**Hand-over note: visit to a welding integrator for structural-steel shops**

The customer's girders and tank sections are too large to bring to a welding cell. He wants a tracked mobile welding robot: a robot arm on a rubber-tracked carrier that drives to the work. He fits each machine to one end user's site, with that site's own fence or scanner and its own programs. He expects to take **60 a year**.

**What it must do**
- Weld seams 0.4 to 1.5 m above the floor, up to 1 m ahead of the machine, with the torch pointing down if need be.
- Carry 6 kg at the tool flange: a 500 A water-cooled torch and whatever finds the seam. It parks only roughly, yet the wire must follow the joint within 0.5 mm.
- Work among stiffeners that catch anything hanging from an arm.
- Keep its own torch clean, since one operator minds two machines.

**Getting about**
- Carrier without the arm: at most 2.2 m long, 1.6 m wide and 1.6 m high. The operator looks over it.
- All up: at most 1,600 kg, with a mean ground pressure below 40 kPa for gravel yards.
- 0.25 m/s, 10% ramps, turning on the spot, and two hours of driving without mains.

**Site**
- Supply while welding: 380 V three-phase from a 63 A socket, 28 kW at most. Shielding gas and 6 bar air come by hose.
- Wire on 15 kg spools, 270 to 300 mm across, for a 51 mm hub.
- Halls up to 40 °C, with grinding dust and spatter. Arm to IP54.
- Fitters will step on the low parts at the sides: 900 N.
- ISO 10218-1 and IEC 60204-1 apply.

**Money**
He will pay about €70,000 with the welding source included, so our works cost should stay below €50,000. Processes and suppliers are open.

---

**How far, and from what footing**

The hardest seam is 1.5 m up and 1 m ahead, with the torch pointing down. Wire to wrist centre is 606 mm along the tool's axis, so the wrist must stand 2,106 mm above the floor. The tracks reach 445 mm ahead of the waist axis, so the wrist must also be 1,445 mm in front of that axis. I put the shoulder 980 mm up and 250 mm forward. The distance to cover is then √(1,195² + 1,126²) = 1,642 mm. An upper arm of 760, an elbow offset of 180 and a forearm of 970 give 1,745 mm at J3's 75° limit. A compact arm of 1.4 m would need a lifting column. That is another guided axis to pay for and keep stiff, so a longer arm on a fixed base serves the cost aim better.

Do I need support legs? With the arm straight ahead, the front tipping edge is the idler axle line, 227 mm before the waist. I take the carrier at its lightest, 1,100 kg, with its centre at least 0.8 m behind that edge: 880 kg m. J2's peak torque of 2,900 N m is worth 296 kg m. Sideways, the track's centre line gives 1,100 × 0.545 = 600 kg m. The machine stays down without legs, and the operator has nothing to set. Rubber still gives a little, and parking is rough, so a seam camera beside the torch finds the joint.

**Six axes and a cable through the middle**

Stiffeners would tear a torch cable that hangs beside the wrist. I run the 30 mm cable through a hollow forearm to a rotary union in the tool flange's 33 mm bore. A motor in line with J6 would block that bore. Both wrist motors therefore sit in the fork and drive by belts, J5 through a strain-wave gear and J6 through a hypoid pair and spur gears.

For J2 I take the arm level with estimated masses: 26 kg at 0.38 m, 30 at 0.78, 15 at 1.3, 2.4 at 1.75 and the payload at 2.0. That makes 69 kg m, or 677 N m. A 9.6 N m motor through 121:1 gives about 980 N m after losses.

| Axis | Needs, N m | Rated, N m |
|---|---|---|
| J2 | 677 | 980 |
| J3 | 177 | 410 |
| J4 | 16 | 55 |
| J5 | 16 | 34 |
| J6 | 5 | 18 |

J1 lifts nothing on a level floor. At about 120 kg m² its 720 N m reach 168°/s in half a second.

J1 to J3 get cycloidal reducers whose main bearings carry the links directly. At J2, 21 M10 screws clamp the upper arm. Their radii add up to 1.16 m, so 35 kN each and a friction of 0.15 hold 6.1 kN m against the 2.9 kN m peak.

Base and turret are ductile iron. The links beyond the shoulder are aluminium A356, because J2 has to lift them. At 60 a year a die would never pay, so all of them are sand cast, with printed sand cores where walls face three ways. That asks for draft, 3 mm of stock on machined faces and walls that feed. The turret still needs chills.

**Turning on the spot**

Driving straight is easy. A 10% ramp takes 1.4 kN and rolling perhaps as much again. Turning sets the drive. At a friction of 0.8 the scrub moment is 0.8 × 13.7 kN × 1.33 m / 4 = 3.65 kN m. Over 1.09 m between tracks that is 3.35 kN each, or 500 N m at a sprocket radius of 149 mm. The geared 72 V motors are rated at 680 N m and peak at 1,400.

That peak pulls 9.4 kN. In reverse the idler takes it twice, with twice 2 kN of pretension: 22.8 kN, or 11.4 on each bearing. A 6206 ball bearing, rated at 11.2 kN static, would be used up. A 30204 tapered bearing bears 28 kN and fits a smaller bore, so two of these carry each idler on a 42CrMo4 axle.

The chassis is two 160 × 80 × 6 rails on square cross tubes, welded with laser-cut track plates. The arm's seat is milled after welding, so distortion doesn't tilt the waist. The body is mainly 2 mm sheet, laser cut or punched, folded and powder coated. No panel needs a press tool of its own, and the integrator's next opening is only a change of file.

**Two supplies, one cabinet**

Four 72 V, 40 Ah batteries hold 11.5 kWh. Welding at 28 kW would empty them in 25 minutes, so the arc and the servo drives use the mains. Driving takes about 4.2 kW with the controls, which lasts 2.7 hours. The 24 V supply also hangs on the batteries, so the controls stay awake off the mains.

Six fans draw air through filter mats. I estimate 1,600 m³/h, which carries 5 kW off at about 9.5 K.

Each site's fence or scanner plugs into a keyed socket on the rear wall, wired to a configurable safety relay. A stop ends the arc and starts braking at once. After half a second, with the brakes holding, it removes drive power.

Two looms rise through a 44 mm bore in the waist. The motors' plugs, 26 mm at most, are threaded through it from the pedestal outward. The 34 mm pack of welding current, gas and water can't share that bore. It rises behind the turret over a roller guide, and a spring retractor takes back its 600 mm of slack. The torch cleaner stands on the cabinet's front wall, within J1's ±160°. The monitor folds into the roof, which keeps the view free.

**Putting it together**

The frame is welded and painted, then gets its drives, wheels and tracks. The control panel, welder and cooler follow while everything is open, and the panel gets its gear in place. The arm's base goes on the pedestal, the body is lowered over the frame, and the arm is built outward joint by joint. Batteries go in, and later come out, through two hatches in the deck. J1's output screws can be reached from below, so the arm lifts off whole.

**Check against the brief**

- Seam reach: met in distance, 1,745 mm from the shoulder against 1,642. With the torch pointing down 1.5 m up, the forearm rises 15° at the far end and 29° just ahead of the tracks, so J5 needs 105° and 119°; whether the torch cable may bend that far is to be checked with its maker. Low seams close to the tracks, where the arm must fold up, are to be tested.
- Payload of 6 kg: met at rest on every axis by the sums above, on estimated masses; fast moves are to be tested.
- Following within 0.5 mm: to be tested on rubber.
- Nothing to catch: partly missed. The torch cable is inside, but the camera's conduit runs under the forearm, and hoses and conduits loop at shoulder and elbow. A spring-return guide must draw the conduit in, and smooth sleeves must bundle the loops. Still to be worked out are the guide's place and its stroke over J4 to J6, and how far the sleeved loops must give at J2 and J3.
- Torch cleaning: fitted; its interval is to be tested.
- Size: met as drawn; 1,990 mm with the idlers fully forward, 1,406 over the door handles and 1,424 over the beacon. The open screen stands highest: on a hinge 1,306 mm up, its 292 mm lid swings through 1,598 and rests at 1,591, to be measured on the first machine. A lid 10 mm longer would swing through 1,608. The welded frame's tolerance can use up the 2 mm to spare, so the lid must get shorter or its hinge lower before release.
- Mass: met at an estimated 1,400 kg; to be weighed.
- Ground pressure: met; 13.7 kN on 0.53 m² is 26 kPa.
- Speed: met; 110°/s gives 0.29 m/s. Ramp and turning: met on pull.
- Two hours off the mains: met by calculation.
- Supply: the 63 A socket suffices, as 28 kW draws 43 A at unity power factor. That the machine keeps within 28 kW isn't shown: a 500 A arc at 39 V takes 19.5 kW before the welder's losses. The inputs of welder, cooler, servo drives and charger must be added up, and the charger may have to pause during welding. Gas and air have their own glands.
- Spool: the 51 mm hub and 330 mm guard suit a 270 mm spool; a 300 mm one is to be tried.
- 40 °C, dust and IP54: to be tested. The fork is open round the torch cable, though, and dust can go on through its plug windows and vents, and past its motor plates, to the belts; seals for all of these must be designed first.
- 900 N step: met at the guard's studs; 50 N m on one stud, whose clamped face opens at 67. The guard's rear end overhangs its last stud by 313 mm, and there the need is missed. A bolted bracket from the chassis must hold up that end; its way past the track, and how it comes off when track or sprocket is changed, are still to be worked out. The front end overhangs the idler's stud by 110 mm, or 150 with the idler fully back. Levered about the next stud, a step on its tip puts 72 N m on the idler's stud, or 85, so the need is missed there too, and a second such bracket must hold up that end.
- Standards: to be assessed on the first machine.
- 60 a year: met by processes without dedicated dies.
- Cost: not costed; the parts must be priced against the €50,000 before release. The fixed base, sand castings, folded sheet and bought drives serve it.

Some weak spots remain. Near J5's ends the torch cable bends to about 55 mm radius, under twice its diameter, so it is a wearing part. Worn through at 500 A, it could start a fire: the controller ends J5 at the maker's least radius. The maker has yet to name it. If it stops J5 short of 119°, high seams just ahead of the tracks are lost, and short of 105° those at the far end too. The camera conduit is nearly taut with J4 and J6 both at their ends and the wrist straight; programs should avoid that corner. Only J1 has a buffer; the controller alone limits J2 to J6. J2 and J3 need buffered end stops, to keep a faulty arm off the carrier. That need is missed: the stops' angles, the energy they must take at 148°/s with peak torque behind it, and their seats in the castings are still to be worked out. Even between such stops the arm could swing into someone, so the manual has each site's fence or scanner keep people beyond its full reach while it welds: 250 + 1,745 + 606 mm, or 2.6 m from the waist. With the idler fully forward, the tread passes the bumper's corners and the sides of its chin by 25 mm, to spare fingers; a deeper and wider bumper would leave only about 5 and 15. Large laser-cut panels have their edges dressed by hand before coating.

The model that follows has no conduit guide, no sleeves, no brackets at the guard's ends, no buffers for J2 and J3 and no seals for the fork's openings yet, and release waits for all of them, for J5's limit, for the lower screen lid and for the parts' prices. Before the first delivery, guide and sleeves are to be tried among stiffeners.

design.py (build123d, millimetres) builds the pieces and their assembly, and ends with product, the parts list, where each made piece names the folder of its shop programs. Part 1 of 7:

FILE: design.py
"""Tracked mobile arc welding robot: a six-axis hollow-wrist arm on a rubber-tracked carrier.

The carrier drives toward -y, and its origin lies on the floor under the waist axis.
Each link has a frame of its own: x along the link, y to the robot's left, z up.
"""

import functools
import math
from collections import namedtuple

from build123d import *


# ---------------------------------------------------------------- axes and pose
BASE_Z, TURRET_Z = 550, 665                # mounting face and the turret's skirt, above the floor
SHOULDER = (250, 315)                      # J2 on the turret: forward, up
UPPER_ARM, ELBOW_OFFSET, FOREARM, FLANGE = 760, 180, 970, 124
J1, J2, J3, J4, J5, J6 = 4.5, 48.5, 9.5, 15, 60, 37      # from straight ahead, upper arm upright, forearm square to it
RANGES = {"J1": (-160, 160), "J2": (-90, 150), "J3": (-100, 75), "J4": (-190, 190), "J5": (-130, 130), "J6": (-360, 360)}

CARRIER = Location()
BASE = Pos(0, 0, BASE_Z) * Rot(0, 0, -90)
TURRET = Pos(0, 0, TURRET_Z) * Rot(0, 0, J1 - 90)
UPPER = TURRET * Pos(SHOULDER[0], 0, SHOULDER[1]) * Rot(0, J2 - 90, 0)
ELBOW = UPPER * Pos(UPPER_ARM, 0, 0) * Rot(0, 90 - J3, 0)
FORE = ELBOW * Pos(0, 0, ELBOW_OFFSET) * Rot(J4, 0, 0)
WRIST = FORE * Pos(FOREARM, 0, 0) * Rot(0, J5, 0)
TOOL = WRIST * Pos(FLANGE, 0, 0) * Rot(J6, 0, 0)

# ---------------------------------------------------------------- features
# A place on a plane across X is (y, z), across Y (x, z), across Z (x, y).
ADD, CUT, KEEP = Mode.ADD, Mode.SUBTRACT, Mode.INTERSECT
ACROSS = {"X": Plane.YZ, "Y": Plane.XZ, "Z": Plane.XY}
CENTRE = [(0, 0)]
SIDES = (-1, 1)
STOCK = 3                                  # machining stock on castings
DRAFT = 1.5
WIDE_BEND = 12                             # inside radius of bends in 8 and 10 mm steel
LEAD_IN = 0.6                              # chamfer at the mouth of a seat
TIGHT = 0.03                               # interference of a press fit: on the diameter if ground, on the radius if turned
CLEAR = {3: 3.4, 4: 4.5, 5: 5.5, 6: 6.6, 8: 9, 10: 11, 12: 13.5, 16: 17.5}
PITCH = {3: 0.5, 4: 0.7, 5: 0.8, 6: 1, 8: 1.25, 10: 1.5, 12: 1.75, 16: 2, 20: 2.5, 22: 1.5, 25: 1.5, 36: 1.5, 40: 1.5, 48: 1.5, 51: 3}

# A machined feature, cut from one side, from top to bottom along that axis; raw is the hole that is there before.
# kind: drill, tap, ream, sink (counterbore), face (round), seat (H7, with a lead-in) or flat (at: u0, u1, v0, v1; d: corner radius)
Cut = namedtuple("Cut", "kind side at d top bottom raw", defaults=[0])


def spot(axis, level, at=(0, 0)):
    u, v = at
    return Vector({"X": (level, u, v), "Y": (u, level, v), "Z": (u, v, level)}[axis[-1]])


def toward(side):
    return spot(side, -1 if side[0] == "-" else 1)


def facing(side, level, at=(0, 0)):
    """The place at that level whose z points to that side."""
    return Plane(spot(side, level, at), x_dir=ACROSS[side[-1]].x_dir, z_dir=toward(side)).location


def places(side, level, points):
    return [facing(side, level, at) for at in points]


def polar(radius, angle, at=(0, 0)):
    return at[0] + radius * math.cos(math.radians(angle)), at[1] + radius * math.sin(math.radians(angle))


def ring(d, count, start=0, at=(0, 0)):
    return [polar(d / 2, start + 360 * k / count, at) for k in range(count)]


def grid(us, vs):
    return [(u, v) for u in us for v in vs]


def shifted(points, at):
    return [(at[0] + u, at[1] + v) for u, v in points]


def outline(*corners):
    """A sketch through corners (u, v), or (u, v, radius) where they are rounded."""
    with BuildSketch() as shape:
        Polygon(*[c[:2] for c in corners], align=None)
        for u, v, radius in [c for c in corners if len(c) > 2]:
            fillet(shape.vertices().sort_by_distance((u, v, 0))[0], radius)
    return shape.sketch


def oblong(u0, u1, v0, v1, radius=0):
    return outline(*[(*c, radius) if radius else c for c in ((u0, v0), (u1, v0), (u1, v1), (u0, v1))])


def discs(d, points):
    with BuildSketch() as shape:
        with Locations(*points):
            Circle(d / 2)
    return shape.sketch


def slots(length, width, points, angle=0):
    with BuildSketch() as shape:
        with Locations(*points):
            SlotOverall(length, width, rotation=angle)
    return shape.sketch


def pad(plane, sketch, start, end, mode=ADD, draft=0):
    """Extrudes a sketch on a plane, from start to end along its normal."""
    way = plane.z_dir * (1 if end > start else -1)
    faces = [plane.offset(start) * face for face in sketch.faces()]
    faces = [face if face.normal_at().dot(way) > 0 else -face for face in faces]
    extrude(faces, amount=abs(end - start), dir=way, taper=draft, mode=mode)


def slab(axis, sketch, start, end, mode=ADD, draft=0):
    turn = -1 if axis == "Y" else 1
    pad(ACROSS[axis], sketch, turn * start, turn * end, mode, draft)


def block(x0, x1, y0, y1, z0, z1, mode=ADD):
    with Locations(((x0 + x1) / 2, (y0 + y1) / 2, (z0 + z1) / 2)):
        Box(abs(x1 - x0), abs(y1 - y0), abs(z1 - z0), mode=mode)


def rods(axis, d, start, end, points=CENTRE, mode=ADD):
    with Locations(*places("+" + axis, (start + end) / 2, points)):
        Cylinder(d / 2, abs(end - start), mode=mode)


def turned(profile, axis="Z", at=(0, 0), mode=ADD):
    """Revolves corners (radius, level) about an axis."""
    place = facing("+" + axis, 0, at)
    revolve(place * (Plane.XZ * outline(*profile)), Axis(place.position, toward(axis)), mode=mode)


def machine(cuts):
    for cut in cuts:
        axis, out = cut.side[1], 1 if cut.side[0] == "+" else -1
        if cut.kind == "flat":
            slab(axis, oblong(*cut.at, cut.d), cut.top, cut.bottom, CUT)
        elif cut.kind == "seat":
            r = cut.d / 2
            for at in cut.at:
                turned([(0, cut.top), (r + LEAD_IN, cut.top), (r, cut.top - out * LEAD_IN), (r, cut.bottom), (0, cut.bottom)], axis, at, CUT)
        else:
            rods(axis, cut.d, cut.top, cut.bottom, cut.at, CUT)


def folded(axis, corners, thickness, start, end, radius=None):
    """Sheet that is folded along an axis. Its one face runs through the corners, and the metal lies to the left of that way."""
    radius = radius or thickness
    ways = [(Vector(b) - Vector(a)).normalized() for a, b in zip(corners, corners[1:])]
    lefts = [Vector(-way.Y, way.X) for way in ways]
    near, far = [corners[0]], [(Vector(corners[0]) + lefts[0] * thickness)]
    far = [(far[0].X, far[0].Y)]
    for corner, way, a, b in zip(corners[1:-1], ways[1:], lefts, lefts[1:]):
        inner, outer = (radius, radius + thickness) if way.dot(a) < 0 else (radius + thickness, radius)
        back = Vector(corner) + (a + b) * (thickness / (1 + a.dot(b)))
        near.append((*corner, inner))
        far.append((back.X, back.Y, outer))
    last = Vector(corners[-1]) + lefts[-1] * thickness
    slab(axis, outline(*near, corners[-1], (last.X, last.Y), *far[::-1]), start, end)


def leg(a, b):
    """The plane of a leg from a to b (y, z) of sheet that is folded along X: its x is X, its y runs from a to b."""
    way = (Vector(b) - Vector(a)).normalized()
    return Plane((0, *a), x_dir=(1, 0, 0), z_dir=(0, -way.Y, way.X))


def flange(plane, a, b, length, thickness, down=False, radius=None):
    """A square flange on the edge a to b of the sheet on that plane, which lies to the right of the edge.
    Gives the plane of the flange: x along the edge, y away from the bend."""
    start, along = plane.from_local_coords(a), plane.from_local_coords(b) - plane.from_local_coords(a)
    out = plane.z_dir.cross(along.normalized())
    turn, radius = -1 if down else 1, radius or thickness
    centre = start + plane.z_dir * (-radius if down else thickness + radius)
    end = Plane(start, x_dir=along.normalized(), z_dir=-out)
    revolve(end * oblong(0, along.length, 0, thickness), Axis(centre, along * turn), 90)
    rim = Plane(centre + out * (radius if down else thickness + radius), x_dir=along.normalized(), z_dir=out * -turn)
    pad(rim, oblong(0, along.length, 0, length), 0, thickness)
    return rim


def tube(outside, bore, start, end):
    with BuildPart() as part:
        rods("Z", outside, start, end)
        rods("Z", bore, start, end, mode=CUT)
    return part.part


def revolved(profile):
    with BuildPart() as part:
        turned(profile)
    return part.part


def cushion(axis, sketch, start, end, radius, both=False, draft=0):
    """A slab whose far rim is rounded, or both rims."""
    with BuildPart() as part:
        slab(axis, sketch, start, end, draft=draft)
        levels = part.edges().group_by(Axis((0, 0, 0), toward(axis) * (end - start)))
        fillet(levels[-1] + levels[0] if both else levels[-1], radius)
    return part.part


def buttress(radius, *levels):
    """A loft through rounded oblongs (z, x0, x1, y0, y1)."""
    with BuildPart() as part:
        loft([Plane.XY.offset(z) * oblong(*sides, radius) for z, *sides in levels], ruled=True)
    return part.part


def blend(part, solid, radius):
    """Adds a solid, with a fillet along its seam."""
    add(solid)
    fillet(part.edges(Select.NEW), radius)


def plate(sketch, thickness, cuts=()):
    """A flat piece across X."""
    with BuildPart() as part:
        slab("X", sketch, 0, thickness)
        machine(cuts)
    return part.part


# ---------------------------------------------------------------- standard parts
CAP_HEAD = {3: (5.5, 2.5), 4: (7, 3), 5: (8.5, 4), 6: (10, 5), 8: (13, 6), 10: (16, 8), 12: (18, 10)}     # head, key
BUTTON_HEAD = {4: (7.6, 2.2, 2.5), 5: (9.5, 2.75, 3), 6: (10.5, 3.3, 4), 8: (14, 4.4, 5)}                  # head, height, key
HEXAGON = {4: (7, 2.8, 3.2), 8: (13, 5.3, 6.8), 12: (18, 7.5, 10.8), 16: (24, 10, 14.8), 20: (30, 12.5, 18)}   # flats, head, nut
BEARINGS = {"7900": (10, 22, 6), "7000": (10, 26, 8), "6004": (20, 42, 12), "30204": (20, 47, 15.25), "6808": (40, 52, 7), "6812": (60, 78, 10)}
TAPERS = {"30204": (14, 12, 37.3, 13)}                                                                     # widths of cone and cup, the cup's least bore, its angle


def hexagon(flats):
    with BuildSketch() as shape:
        RegularPolygon(flats / 2, 6, major_radius=False)
    return shape.sketch


@functools.cache
def cap_screw(d, length):
    head, key = CAP_HEAD[d]
    with BuildPart() as part:
        turned([(0, -length), (d / 2, -length), (d / 2, 0), (head / 2, 0), (head / 2, 0.9 * d), (head / 2 - 0.1 * d, d), (0, d)])
        slab("Z", hexagon(key), 0.45 * d, d, CUT)
    return part.part


@functools.cache
def button_screw(d, length):
    head, height, key = BUTTON_HEAD[d]
    with BuildPart() as part:
        turned([(0, -length), (d / 2, -length), (d / 2, 0), (head / 2, 0), (0.45 * head, 0.4 * height), (0.7 * key, height), (0, height)])
        slab("Z", hexagon(key), 0.4 * height, height, CUT)
    return part.part


@functools.cache
def hex_bolt(d, length):
    with BuildPart() as part:
        slab("Z", hexagon(HEXAGON[d][0]), 0, HEXAGON[d][1])
        rods("Z", d, -length, 0)
    return part.part


@functools.cache
def nut(d):
    with BuildPart() as part:
        slab("Z", hexagon(HEXAGON[d][0]) - discs(d, CENTRE), 0, HEXAGON[d][2])
    return part.part


CLINCH = {4: (7.9, 5.4), 5: (8.7, 6.4)}                                                                    # body, shank
SET_SCREW, SCREW_PLUG = 4, 8                                                                               # M4 x 4; M8 x 8


@functools.cache
def clinch_nut(d):
    body, shank = CLINCH[d]
    return revolved([(d / 2, -0.9), (shank / 2, -0.9), (shank / 2, 0), (body / 2, 0), (body / 2, 2), (d / 2, 2)])


@functools.cache
def weld_stud(d, length):
    return revolved([(0, 0), (d, 0), (d, 0.8), (d / 2, 0.8), (d / 2, length), (0, length)])


@functools.cache
def set_screw(d=SET_SCREW):
    with BuildPart() as part:
        turned([(0, -d), (d / 2 - 0.5, -d), (d / 2, 0.5 - d), (d / 2, 0), (0, 0)])
        slab("Z", hexagon(d / 2), 0, -3 * d / 8, CUT)
    return part.part


def set_screw_hole(level):
    """In a hub along Z, opposite its keyway."""
    rods("X", SET_SCREW, -60, 0, [(0, level)], CUT)


def on_shaft(radius, level):
    """The place of a set screw whose tip bears at that radius."""
    return facing("-X", -radius - SET_SCREW, (0, level))


def grommet(length, width, thickness, shut=False):
    """Lines a round or long hole in a sheet that lies under z = 0."""
    def rim(grown):
        return slots(length + grown, width + grown, CENTRE) if length > width else discs(width + grown, CENTRE)

    with BuildPart() as part:
        slab("Z", rim(min(8, width // 8)), -thickness - 2, 2)
        slab("Z", rim(10) - rim(0), -thickness, 0, CUT)
        slab("Z", rim(-6), -thickness - 2, 0 if shut else 2, CUT)
    return part.part


@functools.cache
def dowel(d, length):
    return revolved([(0, 0), (d / 2 - 0.6, 0), (d / 2, 0.6), (d / 2, length - 0.6), (d / 2 - 0.6, length), (0, length)])


def dowel_slot(side, at, d, top, bottom):
    """The second hole of a pair: as wide as its dowel, and 1 longer each way along their line"""
    u, v = (d / 2 + (1 if along else 0.01) for along in at)
    return Cut("flat", side, (at[0] - u, at[0] + u, at[1] - v, at[1] + v), 0.45 * d, top, bottom)


@functools.cache
def bearing_ring(name, inner):
    bore, outside, width = BEARINGS[name]
    race = bore / 2 + 0.16 * (outside - bore)
    free, seat, edge = (race, bore / 2, bore / 2 + 0.3) if inner else (race + 0.05, outside / 2, outside / 2 - 0.3)
    return revolved([(free, 0), (edge, 0), (seat, 0.3), (seat, width - 0.3), (edge, width), (free, width)])


def taper_ring(name, inner):
    """The cone with its rollers, or the cup, to ISO 355; the cone's back is on z = 0."""
    (bore, outside, width), (cone, cup, throat, angle) = BEARINGS[name], TAPERS[name]
    r, rim, rib, front = bore / 2, outside / 2, (bore + outside) / 4, width - cup

    def race(z, gap=0):
        return throat / 2 + (width - z) * math.tan(math.radians(angle)) - gap, z

    if inner:
        return revolved([(r, 0.3), (r + 0.3, 0), (rib, 0), (rib, front), race(front, 0.05), race(cone - 1, 0.05), (rib - 2, cone), (r + 0.3, cone), (r, cone - 0.3)])
    return revolved([race(front), (rim - 0.3, front), (rim, front + 0.3), (rim, width - 0.3), (rim - 0.3, width), race(width)])


# ================================================================ undercarriage
TRACK_X, TRACK_WIDTH, TRACK_PITCH, TRACK_LINKS = 545, 200, 72, 50          # rubber track 200 x 72 x 50
AXLE_Z, TRACK_INSIDE, TRACK_BACK = 178, 133, 158                           # tread, inner face and carcass, as radii
SPROCKET_TEETH, SPROCKET_TIP, WHEEL_THICK = 13, 154, 20
SPROCKET, IDLER = (1105, AXLE_Z), (-227, AXLE_Z)
ROLLER_D, TOP_ROLLER_D, ROLLER_LENGTH, HORN_HEIGHT, HORN_ROOM = 110, 90, 100, 18, 64
ROLLERS = [(25 + 218 * k, AXLE_Z - TRACK_INSIDE + ROLLER_D / 2) for k in range(5)]
TOP_ROLLER = (757, AXLE_Z + TRACK_INSIDE - TOP_ROLLER_D / 2)
AXLES = [*ROLLERS, TOP_ROLLER, IDLER]
FRAME_GAP, FRAME_THICK, YOKE_THICK = 104, 12, 10                           # what axles and yoke take between a track's two plates
FRAME_PLAY = 2                                                             # the plates stand that much wider; a packing washer, chosen to suit, takes it up at each axle
FRAME_IN, FRAME_OUT = TRACK_X - FRAME_GAP / 2 - FRAME_THICK, TRACK_X + FRAME_GAP / 2 + FRAME_PLAY + FRAME_THICK
IDLER_GAP = FRAME_GAP - 2 * YOKE_THICK - 1                                 # the axle's screws draw the yoke's legs in, on to the seals' sleeves
CROSS_TUBE, CROSS_WALL, CROSS_TUBES, FRONT_TUBE = 80, 4, [(274, 220), (870, 220)], (-110, 220)
RAIL_X, RAIL_SIZE, RAIL_WALL, RAIL_ENDS = 200, (80, 160), 6, (-220, 1480)
FLOOR_Z, FLOOR_THICK, FLOOR_ENDS = 425, 5, (-245, 1500)
GUARD_X, GUARD_THICK, GUARD_HEIGHT, GUARD_ENDS = 665, 4, 234, (-337, 1210)
CHEVRONS = [973 - 104 * k for k in (0, 1, 2, 3, 4, 5, 6, 8, 9)]
DRIVE_PILOT, DRIVE_BOLTS, SPROCKET_PILOT, SPROCKET_BOLTS = 140, ring(176, 8, 22.5), 50, ring(96, 8)
IDLER_HUB, IDLER_BOLTS = 60, ring(86, 6)
YOKE_BACK, YOKE_END, YOKE_HEIGHT, YOKE_SLOT = -62, 25, 80, 20.5
TENSION_PLATE, TENSION_THICK = 110, 20


def on_track(run):
    """The place at that length along the cords of a track: x across it, z outward, from the top of the sprocket."""
    radius, span = SPROCKET_TEETH * TRACK_PITCH / (2 * math.pi), SPROCKET[0] - IDLER[0]
    half = math.pi * radius
    lap, run = divmod(run, half + span)
    start = Pos(0, IDLER[0], 0) * Rot(180, 0, 0) if lap else Pos(0, SPROCKET[0], 0)
    return start * Rot(-180 * min(run / half, 1), 0, 0) * Pos(0, max(run - half, 0), 0)


def make_track():
    """Endless rubber track: staggered tread lugs, pairs of guide horns, and a window for each sprocket tooth."""
    span, middle = SPROCKET[0] - IDLER[0], [((SPROCKET[0] + IDLER[0]) / 2, 0)]
    with BuildPart() as lug:
        slab("Z", outline((18, -26), (60, -20), (99, -4), (99, 34), (56, 16), (18, 6)), TRACK_BACK - 9, AXLE_Z + 6)
        slab("X", outline((-30, TRACK_BACK - 9), (36, TRACK_BACK - 9), (30, AXLE_Z - 2), (12, AXLE_Z), (-20, AXLE_Z)), 0, 100, KEEP)
    with BuildPart() as horn:
        slab("Y", outline((14, TRACK_INSIDE + 4), (30, TRACK_INSIDE + 4), (24, TRACK_INSIDE - HORN_HEIGHT), (17, TRACK_INSIDE - HORN_HEIGHT)), -12, 12)
    links = [TRACK_PITCH * k for k in range(TRACK_LINKS)]
    with BuildPart() as part:
        slab("X", slots(span + 2 * TRACK_BACK, 2 * TRACK_BACK, middle) - slots(span + 2 * TRACK_INSIDE, 2 * TRACK_INSIDE, middle), -TRACK_WIDTH / 2, TRACK_WIDTH / 2)
        add([on_track(run) * lug.part for run in links] + [on_track(run + TRACK_PITCH / 2) * mirror_x(lug.part) for run in links])
        add([on_track(run + TRACK_PITCH / 2) * Rot(0, 0, turn) * horn.part for run in links for turn in (0, 180)])
        with Locations(*[on_track(run) * Pos(0, 0, TRACK_BACK - 12) for run in links]):
            Box(WHEEL_THICK + 4, 38, 40, mode=CUT)
    return part.part


def mirror_x(shape):
    return shape.mirror(Plane.YZ)


SPROCKET_CUTS = [Cut("seat", "+Z", CENTRE, SPROCKET_PILOT, WHEEL_THICK, 0, SPROCKET_PILOT - 4), Cut("drill", "+Z", SPROCKET_BOLTS, CLEAR[10], WHEEL_THICK, 0)]
IDLER_CUTS = [Cut("seat", "+Z", CENTRE, IDLER_HUB, WHEEL_THICK, 0, IDLER_HUB - 4), Cut("drill", "+Z", IDLER_BOLTS, CLEAR[8], WHEEL_THICK, 0)]


def make_sprocket():
    tooth = outline((TRACK_INSIDE - 6, -17), (SPROCKET_TIP, -7, 4), (SPROCKET_TIP, 7, 4), (TRACK_INSIDE - 6, 17))
    with BuildPart() as part:
        with BuildSketch():
            Circle(TRACK_INSIDE)
            with PolarLocations(0, SPROCKET_TEETH, start_angle=90):
                add(tooth)
            add(discs(40, ring(184, 6)), mode=CUT)
        extrude(amount=WHEEL_THICK)
        machine(SPROCKET_CUTS)
    return part.part


def make_idler():
    """Runs between the track's horns."""
    with BuildPart() as part:
        slab("Z", discs(2 * TRACK_INSIDE, CENTRE) - discs(50, ring(176, 6, 30)), 0, WHEEL_THICK)
        machine(IDLER_CUTS)
    return part.part


# Each roller runs on two sealed bearings with C3 play, behind a lip seal at each end that runs on a hardened sleeve
# The turning outer rings are tight, and take 7 of the 13 to 28 um of play; the inner rings slide on. The inboard one is fixed, and the outboard one floats.
ROLLER_BEARING, SHELL_GAP = "6004", 2                                      # the gap between a shell and its plate
SEAL_SLEEVE, WHEEL_SEAL, END_FLOAT = (25, 10), (47, 7), 0.5                # outside and length of each


def bearing_levels(gap, bearing):
    """Where the inboard and the outboard bearing begin."""
    return SEAL_SLEEVE[1] - gap / 2, gap / 2 - SEAL_SLEEVE[1] - END_FLOAT - BEARINGS[bearing][2]


def shell_bore(gap, bearing):
    """The inside of a roller: at each end a seat for the seal, and behind it a seat M7 for the bearing."""
    _, outside, width = BEARINGS[bearing]
    seat, mouth, end, (low, high) = outside / 2 - 0.005, WHEEL_SEAL[0] / 2 - 0.005, gap / 2 - SHELL_GAP, bearing_levels(gap, bearing)
    floor = end - LEAD_IN - WHEEL_SEAL[1]
    half = [(mouth + LEAD_IN, end), (mouth, end - LEAD_IN), (mouth, floor), (seat + 0.4, floor), (seat, floor - 0.4)]
    return half + [(seat, high), (17, high), (17, low + width), (seat, low + width)] + [(r, -z) for r, z in half[::-1]]


def roller_profile(d):
    r, end, groove = d / 2, ROLLER_LENGTH / 2, HORN_ROOM / 2
    half = [(r - HORN_HEIGHT - 1, groove), (r, groove), (r, end - 2), (r - 2, end)]
    return [(r, -z) for r, z in half[::-1]] + half + shell_bore(FRAME_GAP, ROLLER_BEARING)


def axle_profile(gap, bearing):
    """Its seats are g6."""
    bore, _, width = BEARINGS[bearing]
    end, r, (low, high) = gap / 2, bore / 2 - 0.01, bearing_levels(gap, bearing)
    return [(0, -end), (r - LEAD_IN, -end), (r, LEAD_IN - end), (r, low + width), (12.5, low + width), (12.5, high - END_FLOAT), (r, high - END_FLOAT), (r, end - LEAD_IN), (r - LEAD_IN, end), (0, end)]


def axle_cuts(gap):
    return [Cut("tap", "+Z", CENTRE, 12, gap / 2, gap / 2 - 24), Cut("tap", "-Z", CENTRE, 12, -gap / 2, 24 - gap / 2)]


# Each idler runs on two tapered roller bearings, back to back, in a hub packed with grease between the same seals and sleeves as a roller's
# The axle's screws, at 40 N m, clamp the sleeves and cones against its collar, where a shim is chosen for 0.03 to 0.08 of end play.
IDLER_BEARING, IDLER_SHIM = "30204", (28, 0.5)                             # the shim's outside and thickness
IDLER_AXLE, IDLER_COLLAR, IDLER_BORE = FRAME_GAP - 3, 27, 40               # the axle's length; the shoulders of cones and cups
IDLER_HUB_END, IDLER_FLANGE = IDLER_GAP / 2 - SHELL_GAP, 106
CONE_BACK = IDLER_GAP / 2 - SEAL_SLEEVE[1]
CONE_FRONT, CUP_BACK = CONE_BACK - TAPERS[IDLER_BEARING][0], CONE_BACK - BEARINGS[IDLER_BEARING][2]


def idler_bore():
    """At each end one seat N7 takes the cup and the seal."""
    seat = BEARINGS[IDLER_BEARING][1] / 2 - 0.01
    half = [(seat + LEAD_IN, IDLER_HUB_END), (seat, IDLER_HUB_END - LEAD_IN), (seat, CUP_BACK), (IDLER_BORE / 2, CUP_BACK)]
    return half + [(r, -z) for r, z in half[::-1]]


def idler_axle_profile():
    """Quenched and tempered as sold. Its seats are g6, and its ends lie in the yoke's slots."""
    end, r, collar, low, high = IDLER_AXLE / 2, BEARINGS[IDLER_BEARING][0] / 2 - 0.01, IDLER_COLLAR / 2, -CONE_FRONT, CONE_FRONT - IDLER_SHIM[1]
    return [(0, -end), (r - LEAD_IN, -end), (r, LEAD_IN - end), (r, low), (collar, low), (collar, high), (r, high), (r, end - LEAD_IN), (r - LEAD_IN, end), (0, end)]


IDLER_HUB_PROFILE = [(IDLER_HUB / 2 - 1, -IDLER_HUB_END), (IDLER_HUB / 2, 1 - IDLER_HUB_END), (IDLER_HUB / 2, -22), (IDLER_FLANGE / 2, -22), (IDLER_FLANGE / 2, -WHEEL_THICK / 2),
                     (IDLER_HUB / 2 - 0.02, -WHEEL_THICK / 2), (IDLER_HUB / 2 - 0.02, IDLER_HUB_END - 1), (IDLER_HUB / 2 - 1, IDLER_HUB_END), *idler_bore()]
IDLER_HUB_CUTS = [Cut("tap", "+Z", IDLER_BOLTS, 8, -WHEEL_THICK / 2, -22)]
STUD_LENGTH, STUD_THREAD = GUARD_X - FRAME_OUT, 32
STUD_PROFILE = [(0, -STUD_THREAD), (5, -STUD_THREAD), (6, 1 - STUD_THREAD), (6, -6), (4.8, -6), (4.8, 0), (12, 0), (12, STUD_LENGTH - 1), (11, STUD_LENGTH), (0, STUD_LENGTH)]
STUD_CUTS = [Cut("tap", "+Z", CENTRE, 8, STUD_LENGTH, STUD_LENGTH - 18), Cut("drill", "+X", [(0, 20)], 8, 12, -12)]      # the cross hole takes a tommy bar


def lathe_piece(profile, cuts=()):
    with BuildPart() as part:
        turned(profile)
        machine(cuts)
    return part.part


def make_roller():
    return lathe_piece(roller_profile(ROLLER_D))


def make_top_roller():
    return lathe_piece(roller_profile(TOP_ROLLER_D))


def make_roller_axle():
    return lathe_piece(axle_profile(FRAME_GAP, ROLLER_BEARING), axle_cuts(FRAME_GAP))


def make_idler_axle():
    return lathe_piece(idler_axle_profile(), axle_cuts(IDLER_AXLE))


def make_idler_hub():
    return lathe_piece(IDLER_HUB_PROFILE, IDLER_HUB_CUTS)


def make_guard_stud():
    """Holds an axle's outer end, and stands the guard off the frame."""
    return lathe_piece(STUD_PROFILE, STUD_CUTS)


YOKE_CUTS = [Cut("drill", "+X", CENTRE, YOKE_SLOT, FRAME_GAP / 2, -FRAME_GAP / 2),
             Cut("flat", "-Y", (-FRAME_GAP / 2 - 10, FRAME_GAP / 2 + 10, -YOKE_SLOT / 2, YOKE_SLOT / 2), 7, -YOKE_END, 0)]


def bent_yoke():
    half, back = FRAME_GAP / 2, YOKE_BACK - IDLER[0]
    with BuildPart() as part:
        folded("Z", [(half, -YOKE_END), (half, back), (-half, back), (-half, -YOKE_END)], YOKE_THICK, -YOKE_HEIGHT / 2, YOKE_HEIGHT / 2, WIDE_BEND)
    return part.part


def make_idler_yoke():
    """The track pulls the axle's ends into the round ends of its two slots."""
    with BuildPart() as part:
        add(bent_yoke())
        machine(YOKE_CUTS)
    return part.part


TENSION_CUTS = [Cut("tap", "+Z", CENTRE, 20, TENSION_THICK, 0)]


def make_tension_plate():
    with BuildPart() as part:
        slab("Z", oblong(-FRAME_GAP / 2, FRAME_GAP / 2 + FRAME_PLAY, -34, 34), 0, TENSION_THICK)
        machine(TENSION_CUTS)
    return part.part


def track_plate(rear):
    with BuildSketch() as shape:
        add(outline((-300, 130, 20), (-90, 76, 40), *rear, (-90, 292, 40), (-300, 226, 20)))
        add(discs(CLEAR[12], AXLES[:-1]), mode=CUT)
        add(slots(94, CLEAR[12], [IDLER]), mode=CUT)
        with Locations(*CROSS_TUBES):
            RectangleRounded(CROSS_TUBE + 0.4, CROSS_TUBE + 0.4, 2 * CROSS_WALL, mode=CUT)
    return shape.sketch


def make_inner_track_plate():
    holes = discs(DRIVE_PILOT + 0.4, [SPROCKET]) + discs(CLEAR[10], shifted(DRIVE_BOLTS, SPROCKET))
    return plate(track_plate([(SPROCKET[0] + 108, 76, 95), (SPROCKET[0] + 108, 292, 110)]) - holes, FRAME_THICK)


def make_outer_track_plate():
    """With the guard off, a spanner reaches the tension bolt and its lock nut through the window"""
    return plate(track_plate([(938, 76, 15), (938, 292, 15)]) - oblong(YOKE_BACK - 16, TENSION_PLATE - 6, AXLE_Z - 38, AXLE_Z + 72, 15), FRAME_THICK)


def box_tube(width, height, wall, length):
    with BuildPart() as part:
        with BuildSketch(Plane.YZ):
            RectangleRounded(width, height, 2 * wall)
            RectangleRounded(width - 2 * wall, height - 2 * wall, wall, mode=CUT)
        extrude(amount=length / 2, both=True)
    return part.part


def make_cross_tube():
    return box_tube(CROSS_TUBE, CROSS_TUBE, CROSS_WALL, 2 * (FRAME_OUT + 8))


def make_front_tube():
    return box_tube(CROSS_TUBE, CROSS_TUBE, CROSS_WALL, 2 * FRAME_IN)


def make_rail():
    return box_tube(*RAIL_SIZE, RAIL_WALL, RAIL_ENDS[1] - RAIL_ENDS[0])


FLOOR_RIBS, FLOOR_RIB_THICK = (-30, 550, 940, 1300), 8


def make_floor_rib():
    """Carries the floor, and with it the body, from the rail out over the track."""
    root, top = RAIL_X + RAIL_SIZE[0] / 2, FLOOR_Z - FLOOR_THICK
    return plate(outline((root, top), (685, top), (685, top - 18, 4), (430, top - 44, 60), (root, top - 130)), FLOOR_RIB_THICK)


def make_track_guard():
    """The idler's screw slides in the long slot; the window lies over the front cross tube."""
    chevron = outline((-6, 0), (26, 46), (39, 46), (7, 0), (39, -46), (26, -46))
    with BuildSketch() as shape:
        add(slots(GUARD_ENDS[1] - GUARD_ENDS[0], GUARD_HEIGHT, [(sum(GUARD_ENDS) / 2, AXLE_Z)]))
        with Locations(*[(y, AXLE_Z) for y in CHEVRONS]):
            add(chevron, mode=CUT)
        with Locations(CROSS_TUBES[0]):
            RectangleRounded(90, 76, 3, mode=CUT)
        add(discs(44, [SPROCKET]) + discs(CLEAR[8], AXLES[:-1]) + slots(154, CLEAR[8], [IDLER]) + slots(32, 11, [(398, TOP_ROLLER[1])]), mode=CUT)
    return plate(shape.sketch, GUARD_THICK)


DRIVE_REACH = TRACK_X - WHEEL_THICK / 2 - FRAME_IN


def make_travel_gearmotor():
    """Planetary gearbox, brushless motor and brake; the flange bears on z = 0."""
    with BuildPart() as part:
        turned([(45, 30), (68, 30), (DRIVE_PILOT / 2, 28), (DRIVE_PILOT / 2, 0), (100, 0), (100, -14), (76, -14), (76, -150), (70, -160), (70, -330), (58, -334), (58, -392), (52, -398),
                (0, -398), (0, -40), (45, -40)])
        rods("Z", 10, 0, -14, DRIVE_BOLTS, CUT)
        with Locations((0, 0, -245)), PolarLocations(70, 24):
            Box(10, 9, 150, mode=CUT)
        block(55, 78, -22, 22, -390, -340)
    return part.part


def make_travel_output():
    with BuildPart() as part:
        turned([(0, -39.9), (44.95, -39.9), (44.95, 31), (62, 31), (62, DRIVE_REACH), (SPROCKET_PILOT / 2 - 0.02, DRIVE_REACH), (SPROCKET_PILOT / 2 - 0.02, DRIVE_REACH + 9),
                (SPROCKET_PILOT / 2 - 1, DRIVE_REACH + 10), (0, DRIVE_REACH + 10)])
        rods("Z", 10, DRIVE_REACH, DRIVE_REACH - 18, SPROCKET_BOLTS, CUT)
    return part.part


# ================================================================ body
SHEET = 2
HALF_WIDTH, REAR, SILL_Z, ROOF_Z = 700, 1505, 400, 1300
INSIDE = HALF_WIDTH - SHEET
WALL_Y, EAVE_Z, ROOF_Y, ROOF_SEAM = 760, 1205, 880, 905
FENCE_Y, FENCE_Z, TRAY_Z = 320, 737, 662
NOSE_Y, NOSE_Z, BUMPER_Z = -253, 529, 429
HUMP_X, HUMP = 235, [(2, 590), (-230, 590), (-301, 513), (-301, BUMPER_Z + 0.5)]
BUMPER = [(NOSE_Y, BUMPER_Z), (-315, BUMPER_Z), (-374, 392), (-374, 320), (-325, 165)]
BUMPER_X, CHIN_X, WING_Z = 455, 420, 379
WING_FOOT = 357                                                            # beside the chin, front and wings clear the tread by 25 wherever the idler is set
DOOR_Y, DOOR_Z, DOOR_GAP = (775, 1482), (428, 1181), 3
DOOR_WIDTH = (DOOR_Y[1] - DOOR_Y[0] - 3 * DOOR_GAP) / 2
DOOR_HALF = (DOOR_Z[1] - DOOR_Z[0]) / 2 - DOOR_GAP
PIVOT, HINGE_Z = 8, (-250, 250)                                            # concealed hinges, inside the door's edge
SIDE_SCREWS = [(y, 409) for y in (-188, -5, 358, 536, 714)]
BODY_PLAY, SILL_THICK, SILL_WASHER, SILL_X, SILL_SCREWS = 3, 3, 3, 670, [(656, y) for y in (795, 1122, 1470)]      # the body stands on two sills, screwed to the floor
LATCH_Y, ROD_X, ROD, ROD_THROW = DOOR_WIDTH - PIVOT - 32, 17, 6, 12        # the lock in a front door
ROD_AT = (HALF_WIDTH - PIVOT - ROD_X, DOOR_Y[0] + DOOR_GAP + PIVOT + LATCH_Y)
LOUVRE, LOUVRE_PITCH, LOUVRE_COUNT, LOUVRE_Z = (72, 12, 7), (120, 46), 11, 703
LAMPS, ANTENNAS, BEACON = [(-470, 480), (470, 480)], (-470, 470), (0, 1190)
LAMP_SCREWS = [(x + 82 * side, z) for x, z in LAMPS for side in SIDES]
BUMPER_SENSORS, BUMPER_SCREWS = [(-283, 354), (283, 354)], [(-404, 342), (404, 342)]
HOSE_HOLE, LEAD_HOLE, PENDANT_HOLE = (-296, 256), (20, 470), (50, 570)
HATCHES, HATCH = [(-380, 554), (380, 554)], (564, 380)                      # in the tray, over the batteries
HATCH_SCREWS = grid((-HATCH[0] / 2 - 11, HATCH[0] / 2 + 11), (-150, 150))
CLEANER = (-545, 925)
LID_AXIS, LID_Y, LID_WIDTH, LID_ANGLE = (260, ROOF_Z + 6), (937, 1460), 292, 104      # the lid swings through 1,598
WELL = (292, 550, 944, 1453)
LID_HINGES, WELL_Z = (1030, 1367), ROOF_Z - 90
PEDESTAL, PEDESTAL_THICK, RIB_THICK = (-215, 215, -215, 280), 24, 12
BASE_BOLTS, BASE_DOWELS = grid((-160, 160), (-160, 160)), [(0, -172), (0, 172)]
DECK = [(WALL_Y, TRAY_Z), (FENCE_Y, TRAY_Z), (NOSE_Y, NOSE_Z), (NOSE_Y, SILL_Z)]
WALL = [(ROOF_SEAM, ROOF_Z), (ROOF_Y, ROOF_Z), (WALL_Y, EAVE_Z), (WALL_Y, TRAY_Z - 32)]
CLEANER_SCREWS = grid((-590, -500), (818, 1048))                           # between the rows of louvres
FANS, FAN_SCREWS = [(x, 1080) for x in (140, 280, -140, -280, -420, -560)], 105      # 120 mm fans, four of them behind the welder
FAN_OPENING, FAN_WIRE = 116, 1.6                                           # each blows through a full opening and a wire guard
# Air comes in by the louvres and by a grille beside the intakes of welder and cooler, 0.12 m2 in all. Intakes, mats and guards take 100 Pa,
# at which each fan gives 265 m3/h: 1,600 m3/h carry 5 kW off at 9.5 K.
INTAKE, INTAKE_SLOT, FILTER = grid((-565, -400, -235), range(560, 890, 14)), (150, 8), 8
LOUVRE_MAT, INTAKE_MAT = (-640, 640, 688, 1177), (-644, -156, 552, 890)
INLET, STOP_BUTTON, ISOLATOR, OUTLETS = (120, 470), (0, 1180), (120, 960), [(-60, 470), (-130, 470)]
BATTERY_SWITCH, WALL_EARTHS, DOOR_EARTH, FLOOR_EARTH = (570, 700), [(-665, 805), (665, 805)], (60, 0), (300, 1460)
REGULATORS = [(110, 800), (230, 800)]                                      # gas and air
SWITCH_PITCH, GUARD_INLET = 48, (640, 960)                                 # four pegs keep each rotary switch from turning; the socket for fence or scanner
PENDANT_STOP, PENDANT_KEY, PENDANT_RELEASE = (100, -62), (82, 78), (-111, 0)


def deck_z(y):
    return NOSE_Z + (y - NOSE_Y) * (TRAY_Z - NOSE_Z) / (FENCE_Y - NOSE_Y)


def down_deck(y):
    """How far down the deck's slope that y lies."""
    return math.hypot(FENCE_Y - y, TRAY_Z - deck_z(y))


def diamonds(points):
    """The fence's openings: four diamonds in a cross."""
    with BuildSketch() as shape:
        with Locations(*points):
            for u, v in grid(SIDES, SIDES):
                add(outline((6 * u, 6 * v), (19 * u, 9 * v), (25 * u, 23 * v), (12 * u, 19 * v)))
    return shape.sketch


def make_side_panel():
    with BuildSketch() as shape:
        add(outline((REAR, SILL_Z), (REAR, ROOF_Z, 4), (ROOF_Y, ROOF_Z, 4), (WALL_Y, EAVE_Z, 4), (WALL_Y, FENCE_Z), (FENCE_Y, FENCE_Z), (FENCE_Y, TRAY_Z), (NOSE_Y, NOSE_Z, 4), (NOSE_Y, SILL_Z)))
        add(oblong(*DOOR_Y, *DOOR_Z, 2) + discs(CLEAR[5], SIDE_SCREWS), mode=CUT)
        add(diamonds([(385 + 98 * k, 699) for k in range(4)]), mode=CUT)
    return plate(shape.sketch, SHEET)


def make_sill():
    """Welded inside the side panel, under the doors. Its slot is the keeper of the lower lock rod"""
    with BuildPart() as part:
        with BuildSketch():
            add(oblong(SILL_X, INSIDE, WALL_Y - 30, FLOOR_ENDS[1] - 5))
            for x, y in SILL_SCREWS:
                add(outline((x - 11, y - 14, 4), (SILL_X, y - 14), (SILL_X, y + 14), (x - 11, y + 14, 4)))
            add(discs(CLEAR[8], SILL_SCREWS) + slots(ROD + 21, ROD + 1, [(ROD_AT[0] - 10, ROD_AT[1])]), mode=CUT)
        extrude(amount=SILL_THICK)
    return part.part


def louvre(drop):
    """A hood that is open toward +y, or the room under it."""
    length, width, height = LOUVRE
    foot = [(-length / 2, width / 2, drop), (length / 2, width / 2, drop), (length / 2, -width / 2, drop), (-length / 2, -width / 2, drop)]
    lip = [(height - length / 2, width / 2, drop - height), (length / 2 - height, width / 2, drop - height)]
    faces = [foot, [foot[0], foot[1], lip[1], lip[0]], [foot[3], foot[2], lip[1], lip[0]], [foot[0], foot[3], lip[0]], [foot[1], foot[2], lip[1]]]
    hood = Solid(Shell([Face(Wire.make_polygon(face)) for face in faces]))
    return hood.fix() if hood.volume > 0 else Solid(hood.wrapped.Complemented()).fix()


LOUVRES = grid([LOUVRE_PITCH[0] * (k - LOUVRE_COUNT // 2) for k in range(LOUVRE_COUNT)], [LOUVRE_Z + LOUVRE_PITCH[1] * k for k in range(LOUVRE_COUNT)])
ANTENNA_RUN = math.dist(WALL[1], WALL[2]) / 2
SPARE_SCREWS = ring(30, 4, 0, (615, ANTENNA_RUN))                          # they shut the holes of a spare mount beside the left aerial


def make_front_wall():
    face = leg(WALL[2], WALL[3])
    spots = [face.location * Pos(x, EAVE_Z - z) for x, z in LOUVRES]
    with BuildPart() as room:
        add(louvre(SHEET))
    with BuildPart() as part:
        folded("X", WALL, SHEET, -INSIDE, INSIDE)
        add([at * louvre(0) for at in spots])
        add([at * room.part for at in spots], mode=CUT)
        rods("Y", CLEAR[8], WALL_Y, WALL_Y + SHEET, CLEANER_SCREWS, CUT)
        pad(leg(WALL[1], WALL[2]), discs(12.5, [(x, ANTENNA_RUN) for x in ANTENNAS]) + discs(CLEAR[4], SPARE_SCREWS), 0, SHEET, CUT)
    return part.part


def square(side, at):
    return grid((at[0] - side / 2, at[0] + side / 2), (at[1] - side / 2, at[1] + side / 2))


LID_HINGE_SCREWS = [(LID_AXIS[0] + 19, y + dy) for y in LID_HINGES for dy in (-32, 32)]
SWITCH_PEGS = square(SWITCH_PITCH, ISOLATOR) + square(SWITCH_PITCH, BATTERY_SWITCH)

BEACON_SCREWS = ring(66, 3, 90, BEACON)
RECEIVER = (370, 922)
WELL_HOLE, WELL_GROMMET, WELL_STOP = (WELL[0] + 25, WELL[2] + 30), 18, (515, 1415)


def make_roof():
    """Roof and rear wall."""
    with BuildPart() as part:
        folded("X", [(REAR, SILL_Z), (REAR, ROOF_Z), (ROOF_SEAM, ROOF_Z)], SHEET, -INSIDE, INSIDE)
        slab("Z", oblong(*WELL, 5) + discs(14, [BEACON]) + discs(CLEAR[4], BEACON_SCREWS) + discs(8.5, [RECEIVER]), ROOF_Z, ROOF_Z - SHEET, CUT)
        switches = discs(5.2, SWITCH_PEGS) + discs(22.5, [STOP_BUTTON, ISOLATOR, BATTERY_SWITCH, *REGULATORS, GUARD_INLET])
        holes = discs(FAN_OPENING, FANS) + discs(CLEAR[4], [at for fan in FANS for at in square(FAN_SCREWS, fan)]) + discs(40.5, [INLET]) + discs(25.5, OUTLETS)
        slab("Y", holes + switches + slots(*INTAKE_SLOT, INTAKE), REAR, REAR - SHEET, CUT)
        rods("Z", CLINCH[4][1], ROOF_Z, ROOF_Z - SHEET, LID_HINGE_SCREWS, CUT)
    return part.part


def make_screen_well():
    x0, x1, y0, y1 = WELL
    with BuildPart() as part:
        folded("Y", [(x0 - 5, ROOF_Z - SHEET), (x0 - 5, WELL_Z), (x1 + 5, WELL_Z), (x1 + 5, ROOF_Z - SHEET)], SHEET, y0 - 5, y1 + 5)
        slab("Z", discs(WELL_GROMMET, [WELL_HOLE]) + discs(22.5, [WELL_STOP]), WELL_Z, WELL_Z + SHEET, CUT)
    return part.part


def make_well_end():
    """Seam welded all round, it shuts the well off from the cabinet"""
    x0, x1 = WELL[0] - 5, WELL[1] + 5
    with BuildPart() as part:
        slab("Y", outline((x0, ROOF_Z - SHEET), (x0, WELL_Z, 2 * SHEET), (x1, WELL_Z, 2 * SHEET), (x1, ROOF_Z - SHEET)), 0, SHEET)
    return part.part


def filter_mat(size, holes=()):
    with BuildPart() as part:
        slab("Y", oblong(*size, 8), 0, FILTER)
        if holes:
            rods("Y", 20, 0, FILTER, holes, CUT)
    return part.part


def filter_magnet(size):
    """The rim of magnet strip that holds a mat to the inside of a wall"""
    with BuildPart() as part:
        slab("Y", oblong(*[edge + side * FILTER for edge, side in zip(size, 2 * SIDES)], 8 + FILTER) - oblong(*size, 8), 0, FILTER)
    return part.part


TRAY_SCREWS = [at for hatch in HATCHES for at in shifted(HATCH_SCREWS, hatch)]


def make_deck():
    """The tray behind the fence, the slope and the nose. The arm's base stands up through it."""
    with BuildSketch() as opening:
        add(discs(388, [(0, down_deck(0))]) + oblong(-116, 116, down_deck(292), down_deck(0), 8))
        add(oblong(8 - HUMP_X, HUMP_X - 8, down_deck(-8), down_deck(NOSE_Y + 22), 8))
        add(discs(56, [(HOSE_HOLE[0], down_deck(HOSE_HOLE[1]))]))
    with BuildPart() as part:
        folded("X", DECK, SHEET, -INSIDE, INSIDE)
        pad(leg(DECK[1], DECK[2]), opening.sketch, 0, SHEET, CUT)
        hatches = [Pos(*at) * oblong(-HATCH[0] / 2, HATCH[0] / 2, -HATCH[1] / 2, HATCH[1] / 2, 6) for at in HATCHES]
        slab("Z", discs(40.5, [LEAD_HOLE]) + discs(22.5, [PENDANT_HOLE]) + discs(CLINCH[5][1], TRAY_SCREWS) + hatches, TRAY_Z, TRAY_Z - SHEET, CUT)
        slab("Y", slots(146, 42, LAMPS) + discs(CLINCH[4][1], LAMP_SCREWS), NOSE_Y, NOSE_Y + SHEET, CUT)
    return part.part


def make_battery_hatch():
    with BuildPart() as part:
        with BuildSketch():
            RectangleRounded(HATCH[0] + 44, HATCH[1] + 24, 8)
            add(discs(CLEAR[5], HATCH_SCREWS), mode=CUT)
        extrude(amount=SHEET)
    return part.part


def make_fence():
    openings = diamonds([(side * (84 + 112 * k), 699) for side in SIDES for k in range(6)])
    with BuildPart() as part:
        slab("Y", oblong(-INSIDE, INSIDE, TRAY_Z, FENCE_Z) - openings, 0, SHEET)
    return part.part


def make_hump():
    with BuildPart() as part:
        folded("X", HUMP, SHEET, SHEET - HUMP_X, HUMP_X - SHEET)
        rods("Z", 374, HUMP[0][1], HUMP[0][1] - SHEET, mode=CUT)
        block(-HUMP_X, HUMP_X, -4, 10, HUMP[0][1], HUMP[0][1] - SHEET, CUT)
    return part.part


def make_hump_cheek():
    return plate(outline((-4, HUMP[0][1]), (*HUMP[1], 4), (*HUMP[2], 4), HUMP[3], (NOSE_Y, HUMP[3][1]), (NOSE_Y, NOSE_Z), (-4, deck_z(-4))), SHEET)


def make_bumper():
    """Ledge, bevel, front and chin."""
    bevel = math.dist(*BUMPER[1:3])
    with BuildPart() as part:
        folded("X", BUMPER, SHEET, -INSIDE, INSIDE)
        for side in SIDES:
            pad(leg(*BUMPER[1:3]), outline((side * INSIDE, 4), (side * BUMPER_X, bevel - 4), (side * BUMPER_X, bevel + 9), (side * HALF_WIDTH, bevel + 9), (side * HALF_WIDTH, 4)), -1, 9, CUT)
            block(side * BUMPER_X, side * HALF_WIDTH, BUMPER[2][0] - 1, BUMPER[4][0] + 9, 0, BUMPER[2][1] - 2, CUT)
            slab("Y", oblong(side * CHIN_X, side * HALF_WIDTH, 0, WING_FOOT, 8), BUMPER[2][0] - 1, BUMPER[4][0] + 9, CUT)
        slab("Y", slots(26, 16, BUMPER_SENSORS) + discs(CLEAR[8], BUMPER_SCREWS), BUMPER[2][0], BUMPER[2][0] + SHEET, CUT)
    return part.part


WING_RUN = (INSIDE - BUMPER_X, BUMPER[1][0] - BUMPER[2][0] - 2)


def wing_place(side):
    """A wing closes the corner under the bevel."""
    turn = math.degrees(math.atan2(WING_RUN[1], WING_RUN[0]))
    return Pos(side * (BUMPER_X + 0.3), BUMPER[2][0] + 1, 0) * Rot(0, 0, side * (turn - 90)) * Pos(-SHEET / 2, 0, 0)


def make_bumper_wing():
    length = math.hypot(*WING_RUN) - 0.7
    return plate(outline((0, WING_FOOT), (length, WING_Z), (length, BUMPER_Z - 4), (0, BUMPER[2][1] - 2)), SHEET)


def make_bumper_end():
    front = BUMPER[1][0] - 2
    return plate(outline((NOSE_Y, BUMPER_Z), (front, BUMPER_Z, 2), (front, WING_Z), (NOSE_Y, SILL_Z)), SHEET)


STAY_THICK, STAY_FRONT, STAY_TOP, FLOOR_UNDER = 20, BUMPER[2][0] + SHEET, BUMPER_Z - SHEET - 0.3, FLOOR_Z - FLOOR_THICK
STAY = outline((STAY_FRONT, 326), (STAY_FRONT, 388), (BUMPER[1][0] + 4, STAY_TOP), (NOSE_Y - 14, STAY_TOP), (NOSE_Y - 14, SILL_Z - 4, 5), (FLOOR_ENDS[0] + 10, SILL_Z - 4, 5),
               (FLOOR_ENDS[0] + 10, FLOOR_UNDER), (FLOOR_ENDS[0] + 110, FLOOR_UNDER), (FLOOR_ENDS[0] + 110, FLOOR_UNDER - 25), (-290, 326))
STAY_CUTS = [Cut("tap", "-Y", [(STAY_THICK / 2, BUMPER_SCREWS[0][1])], 8, STAY_FRONT, STAY_FRONT + 16)]


def make_bumper_stay():
    """Welded under the floor. It passes under the nose and bears up the bumper's ledge"""
    return plate(STAY, STAY_THICK, STAY_CUTS)


def door(latch):
    """About its hinge axis: y runs toward the other door, and the outer face looks to -x."""
    with BuildPart() as part:
        folded("Y", [(12, DOOR_HALF), (-PIVOT, DOOR_HALF), (-PIVOT, -DOOR_HALF), (12, -DOOR_HALF)], SHEET, 12, DOOR_WIDTH - PIVOT)
        block(-PIVOT, SHEET - PIVOT, -PIVOT, 12, 4 - DOOR_HALF, DOOR_HALF - 4)
        if latch:
            slab("X", oblong(LATCH_Y - 11, LATCH_Y + 11, -48, 48, 2), -PIVOT, 0, CUT)
    return part.part


def make_front_door():
    return door(True)


def make_rear_door():
    return door(False)


def door_place(side, front):
    y = DOOR_Y[0] + DOOR_GAP + PIVOT if front else DOOR_Y[1] - DOOR_GAP - PIVOT
    turn = {(-1, True): Rot(0, 0, 0), (-1, False): Rot(180, 0, 0), (1, True): Rot(0, 180, 0), (1, False): Rot(0, 0, 180)}[side, front]
    return Pos(side * (HALF_WIDTH - PIVOT), y, sum(DOOR_Z) / 2) * turn


DOORS = [door_place(side, front) for front in (True, False) for side in SIDES]


def make_hinge_bracket():
    with BuildPart() as part:
        slab("Z", outline((SHEET - PIVOT, -22), (22, -22), (22, 5), (-3, 5), (-3, -3), (14, -3), (14, -14), (SHEET - PIVOT, -14)), -24, 24)
        block(-7, 9, -7, 7, -15.1, 15.1, CUT)
        rods("Z", 5, -16, 16)
    return part.part


def make_hinge_barrel():
    with BuildPart() as part:
        rods("Z", 10, -15, 15)
        block(SHEET - PIVOT, -3, 0, 30, -15, 15)
        rods("Z", 5.1, -15, 15, mode=CUT)
    return part.part


def make_door_latch():
    """Flush swing handle with a key cylinder. It works the lock behind it; its lever and spindle are drawn shut, as one with it"""
    with BuildPart() as part:
        slab("X", oblong(-14, 14, -53, 53, 4), -3, 0)
        slab("X", oblong(-11, 11, -48, 48, 2), 0, 20)
        for side in SIDES:
            slab("Y", outline((SHEET, side * 47), (SHEET, side * 48.6), (12, side * 47)), -8, 8)      # spring tongues
        slab("X", oblong(-9, 9, -44, 18, 3), -3, -2, CUT)
        rods("X", 14, -3, -2, [(0, 34)], CUT)
        block(-2, 6, -1, 1, 30, 38, CUT)
        block(20, 28, -4, 4, -4, 4)
    return part.part


CATCH_STUDS, LOCK_STUDS = [(-54, 11), (54, 11)], [(0, z) for z in (-330, -75, 75, 330)]
ROD_HEEL = 30                                                              # where a thrown rod begins, from the door's middle


def make_lock_case():
    """On the inside of a front door: the gear that throws both rods, and a guide at each end"""
    face, end = SHEET - PIVOT, DOOR_HALF - 8
    with BuildPart() as part:
        block(face, face + 3, -15, 15, -end, end)
        block(face, ROD_X + 8, -15, 15, -56, 56)
        block(face, 20 - PIVOT, -12, 12, -50, 50, CUT)
        block(face, ROD_X + 4, -4.1, 4.1, -4.1, 4.1, CUT)
        for side in SIDES:
            block(face, ROD_X + 8, -8, 8, side * (end - 16), side * end)
            rods("Z", ROD + 3.2, side * (ROD_HEEL - ROD_THROW), side * (ROD_HEEL + 4), [(ROD_X, 0)], CUT)
            rods("Z", ROD + 0.2, side * ROD_HEEL, side * end, [(ROD_X, 0)], CUT)
        rods("X", CLEAR[4], face, face + 3, LOCK_STUDS, CUT)
        rods("X", 9, face, face + 1, LOCK_STUDS, CUT)
    return part.part


def make_lock_rod():
    r, tip = ROD / 2, DOOR_HALF + ROD_THROW + 1
    return revolved([(0, ROD_HEEL), (r + 1.5, ROD_HEEL), (r + 1.5, ROD_HEEL + 4), (r, ROD_HEEL + 4), (r, tip - 2), (r - 1, tip), (0, tip)])


def make_door_strip():
    """Welded to the rear door, it lies behind the front one, so that one lock holds both"""
    edge = DOOR_WIDTH - PIVOT
    return plate(oblong(edge - 20, edge + DOOR_GAP + 12, 12 - DOOR_HALF, DOOR_HALF - 12, 2), SHEET)


def make_door_catch():
    """The keeper of the upper lock rod, with a magnet behind the top of each door; it hangs on two studs of the side panel."""
    rod = sum(DOOR_Y) / 2 - ROD_AT[1]
    with BuildPart() as part:
        block(0, 3, -61, 61, 4, 18)
        rods("X", CLEAR[4], 0, 3, CATCH_STUDS, CUT)
        rods("X", 9, 0, 1, CATCH_STUDS, CUT)
        block(0, 34, -44, 44, 1, 18)
        block(18, 34, -25, 25, -DOOR_GAP - 4, 1)
        slab("Z", slots(ROD + 21, ROD + 1, [(INSIDE - ROD_AT[0] + 10, side * rod) for side in SIDES]), 1, 14, CUT)
    return part.part


LID = Pos(LID_AXIS[0], 0, LID_AXIS[1]) * Rot(0, -LID_ANGLE, 0)
LID_STUDS = [(19, y + dy) for y in LID_HINGES for dy in (-12, 12)]
SCREEN = (40, 282, LID_Y[0] + 28, LID_Y[1] - 28)
SCREEN_STUDS = grid((88, 234), (SCREEN[2] - 9, SCREEN[3] + 9))


def make_lid():
    """About its hinge axis, as it lies when shut."""
    with BuildPart() as part:
        folded("X", [(LID_Y[1], -6), (LID_Y[1], 8), (LID_Y[0], 8), (LID_Y[0], -6)], SHEET, 6, LID_WIDTH)
        block(-4.2, 6, LID_Y[0] + 4, LID_Y[1] - 4, 8 - SHEET, 8)      # its heel meets the roof when it is open
    return part.part
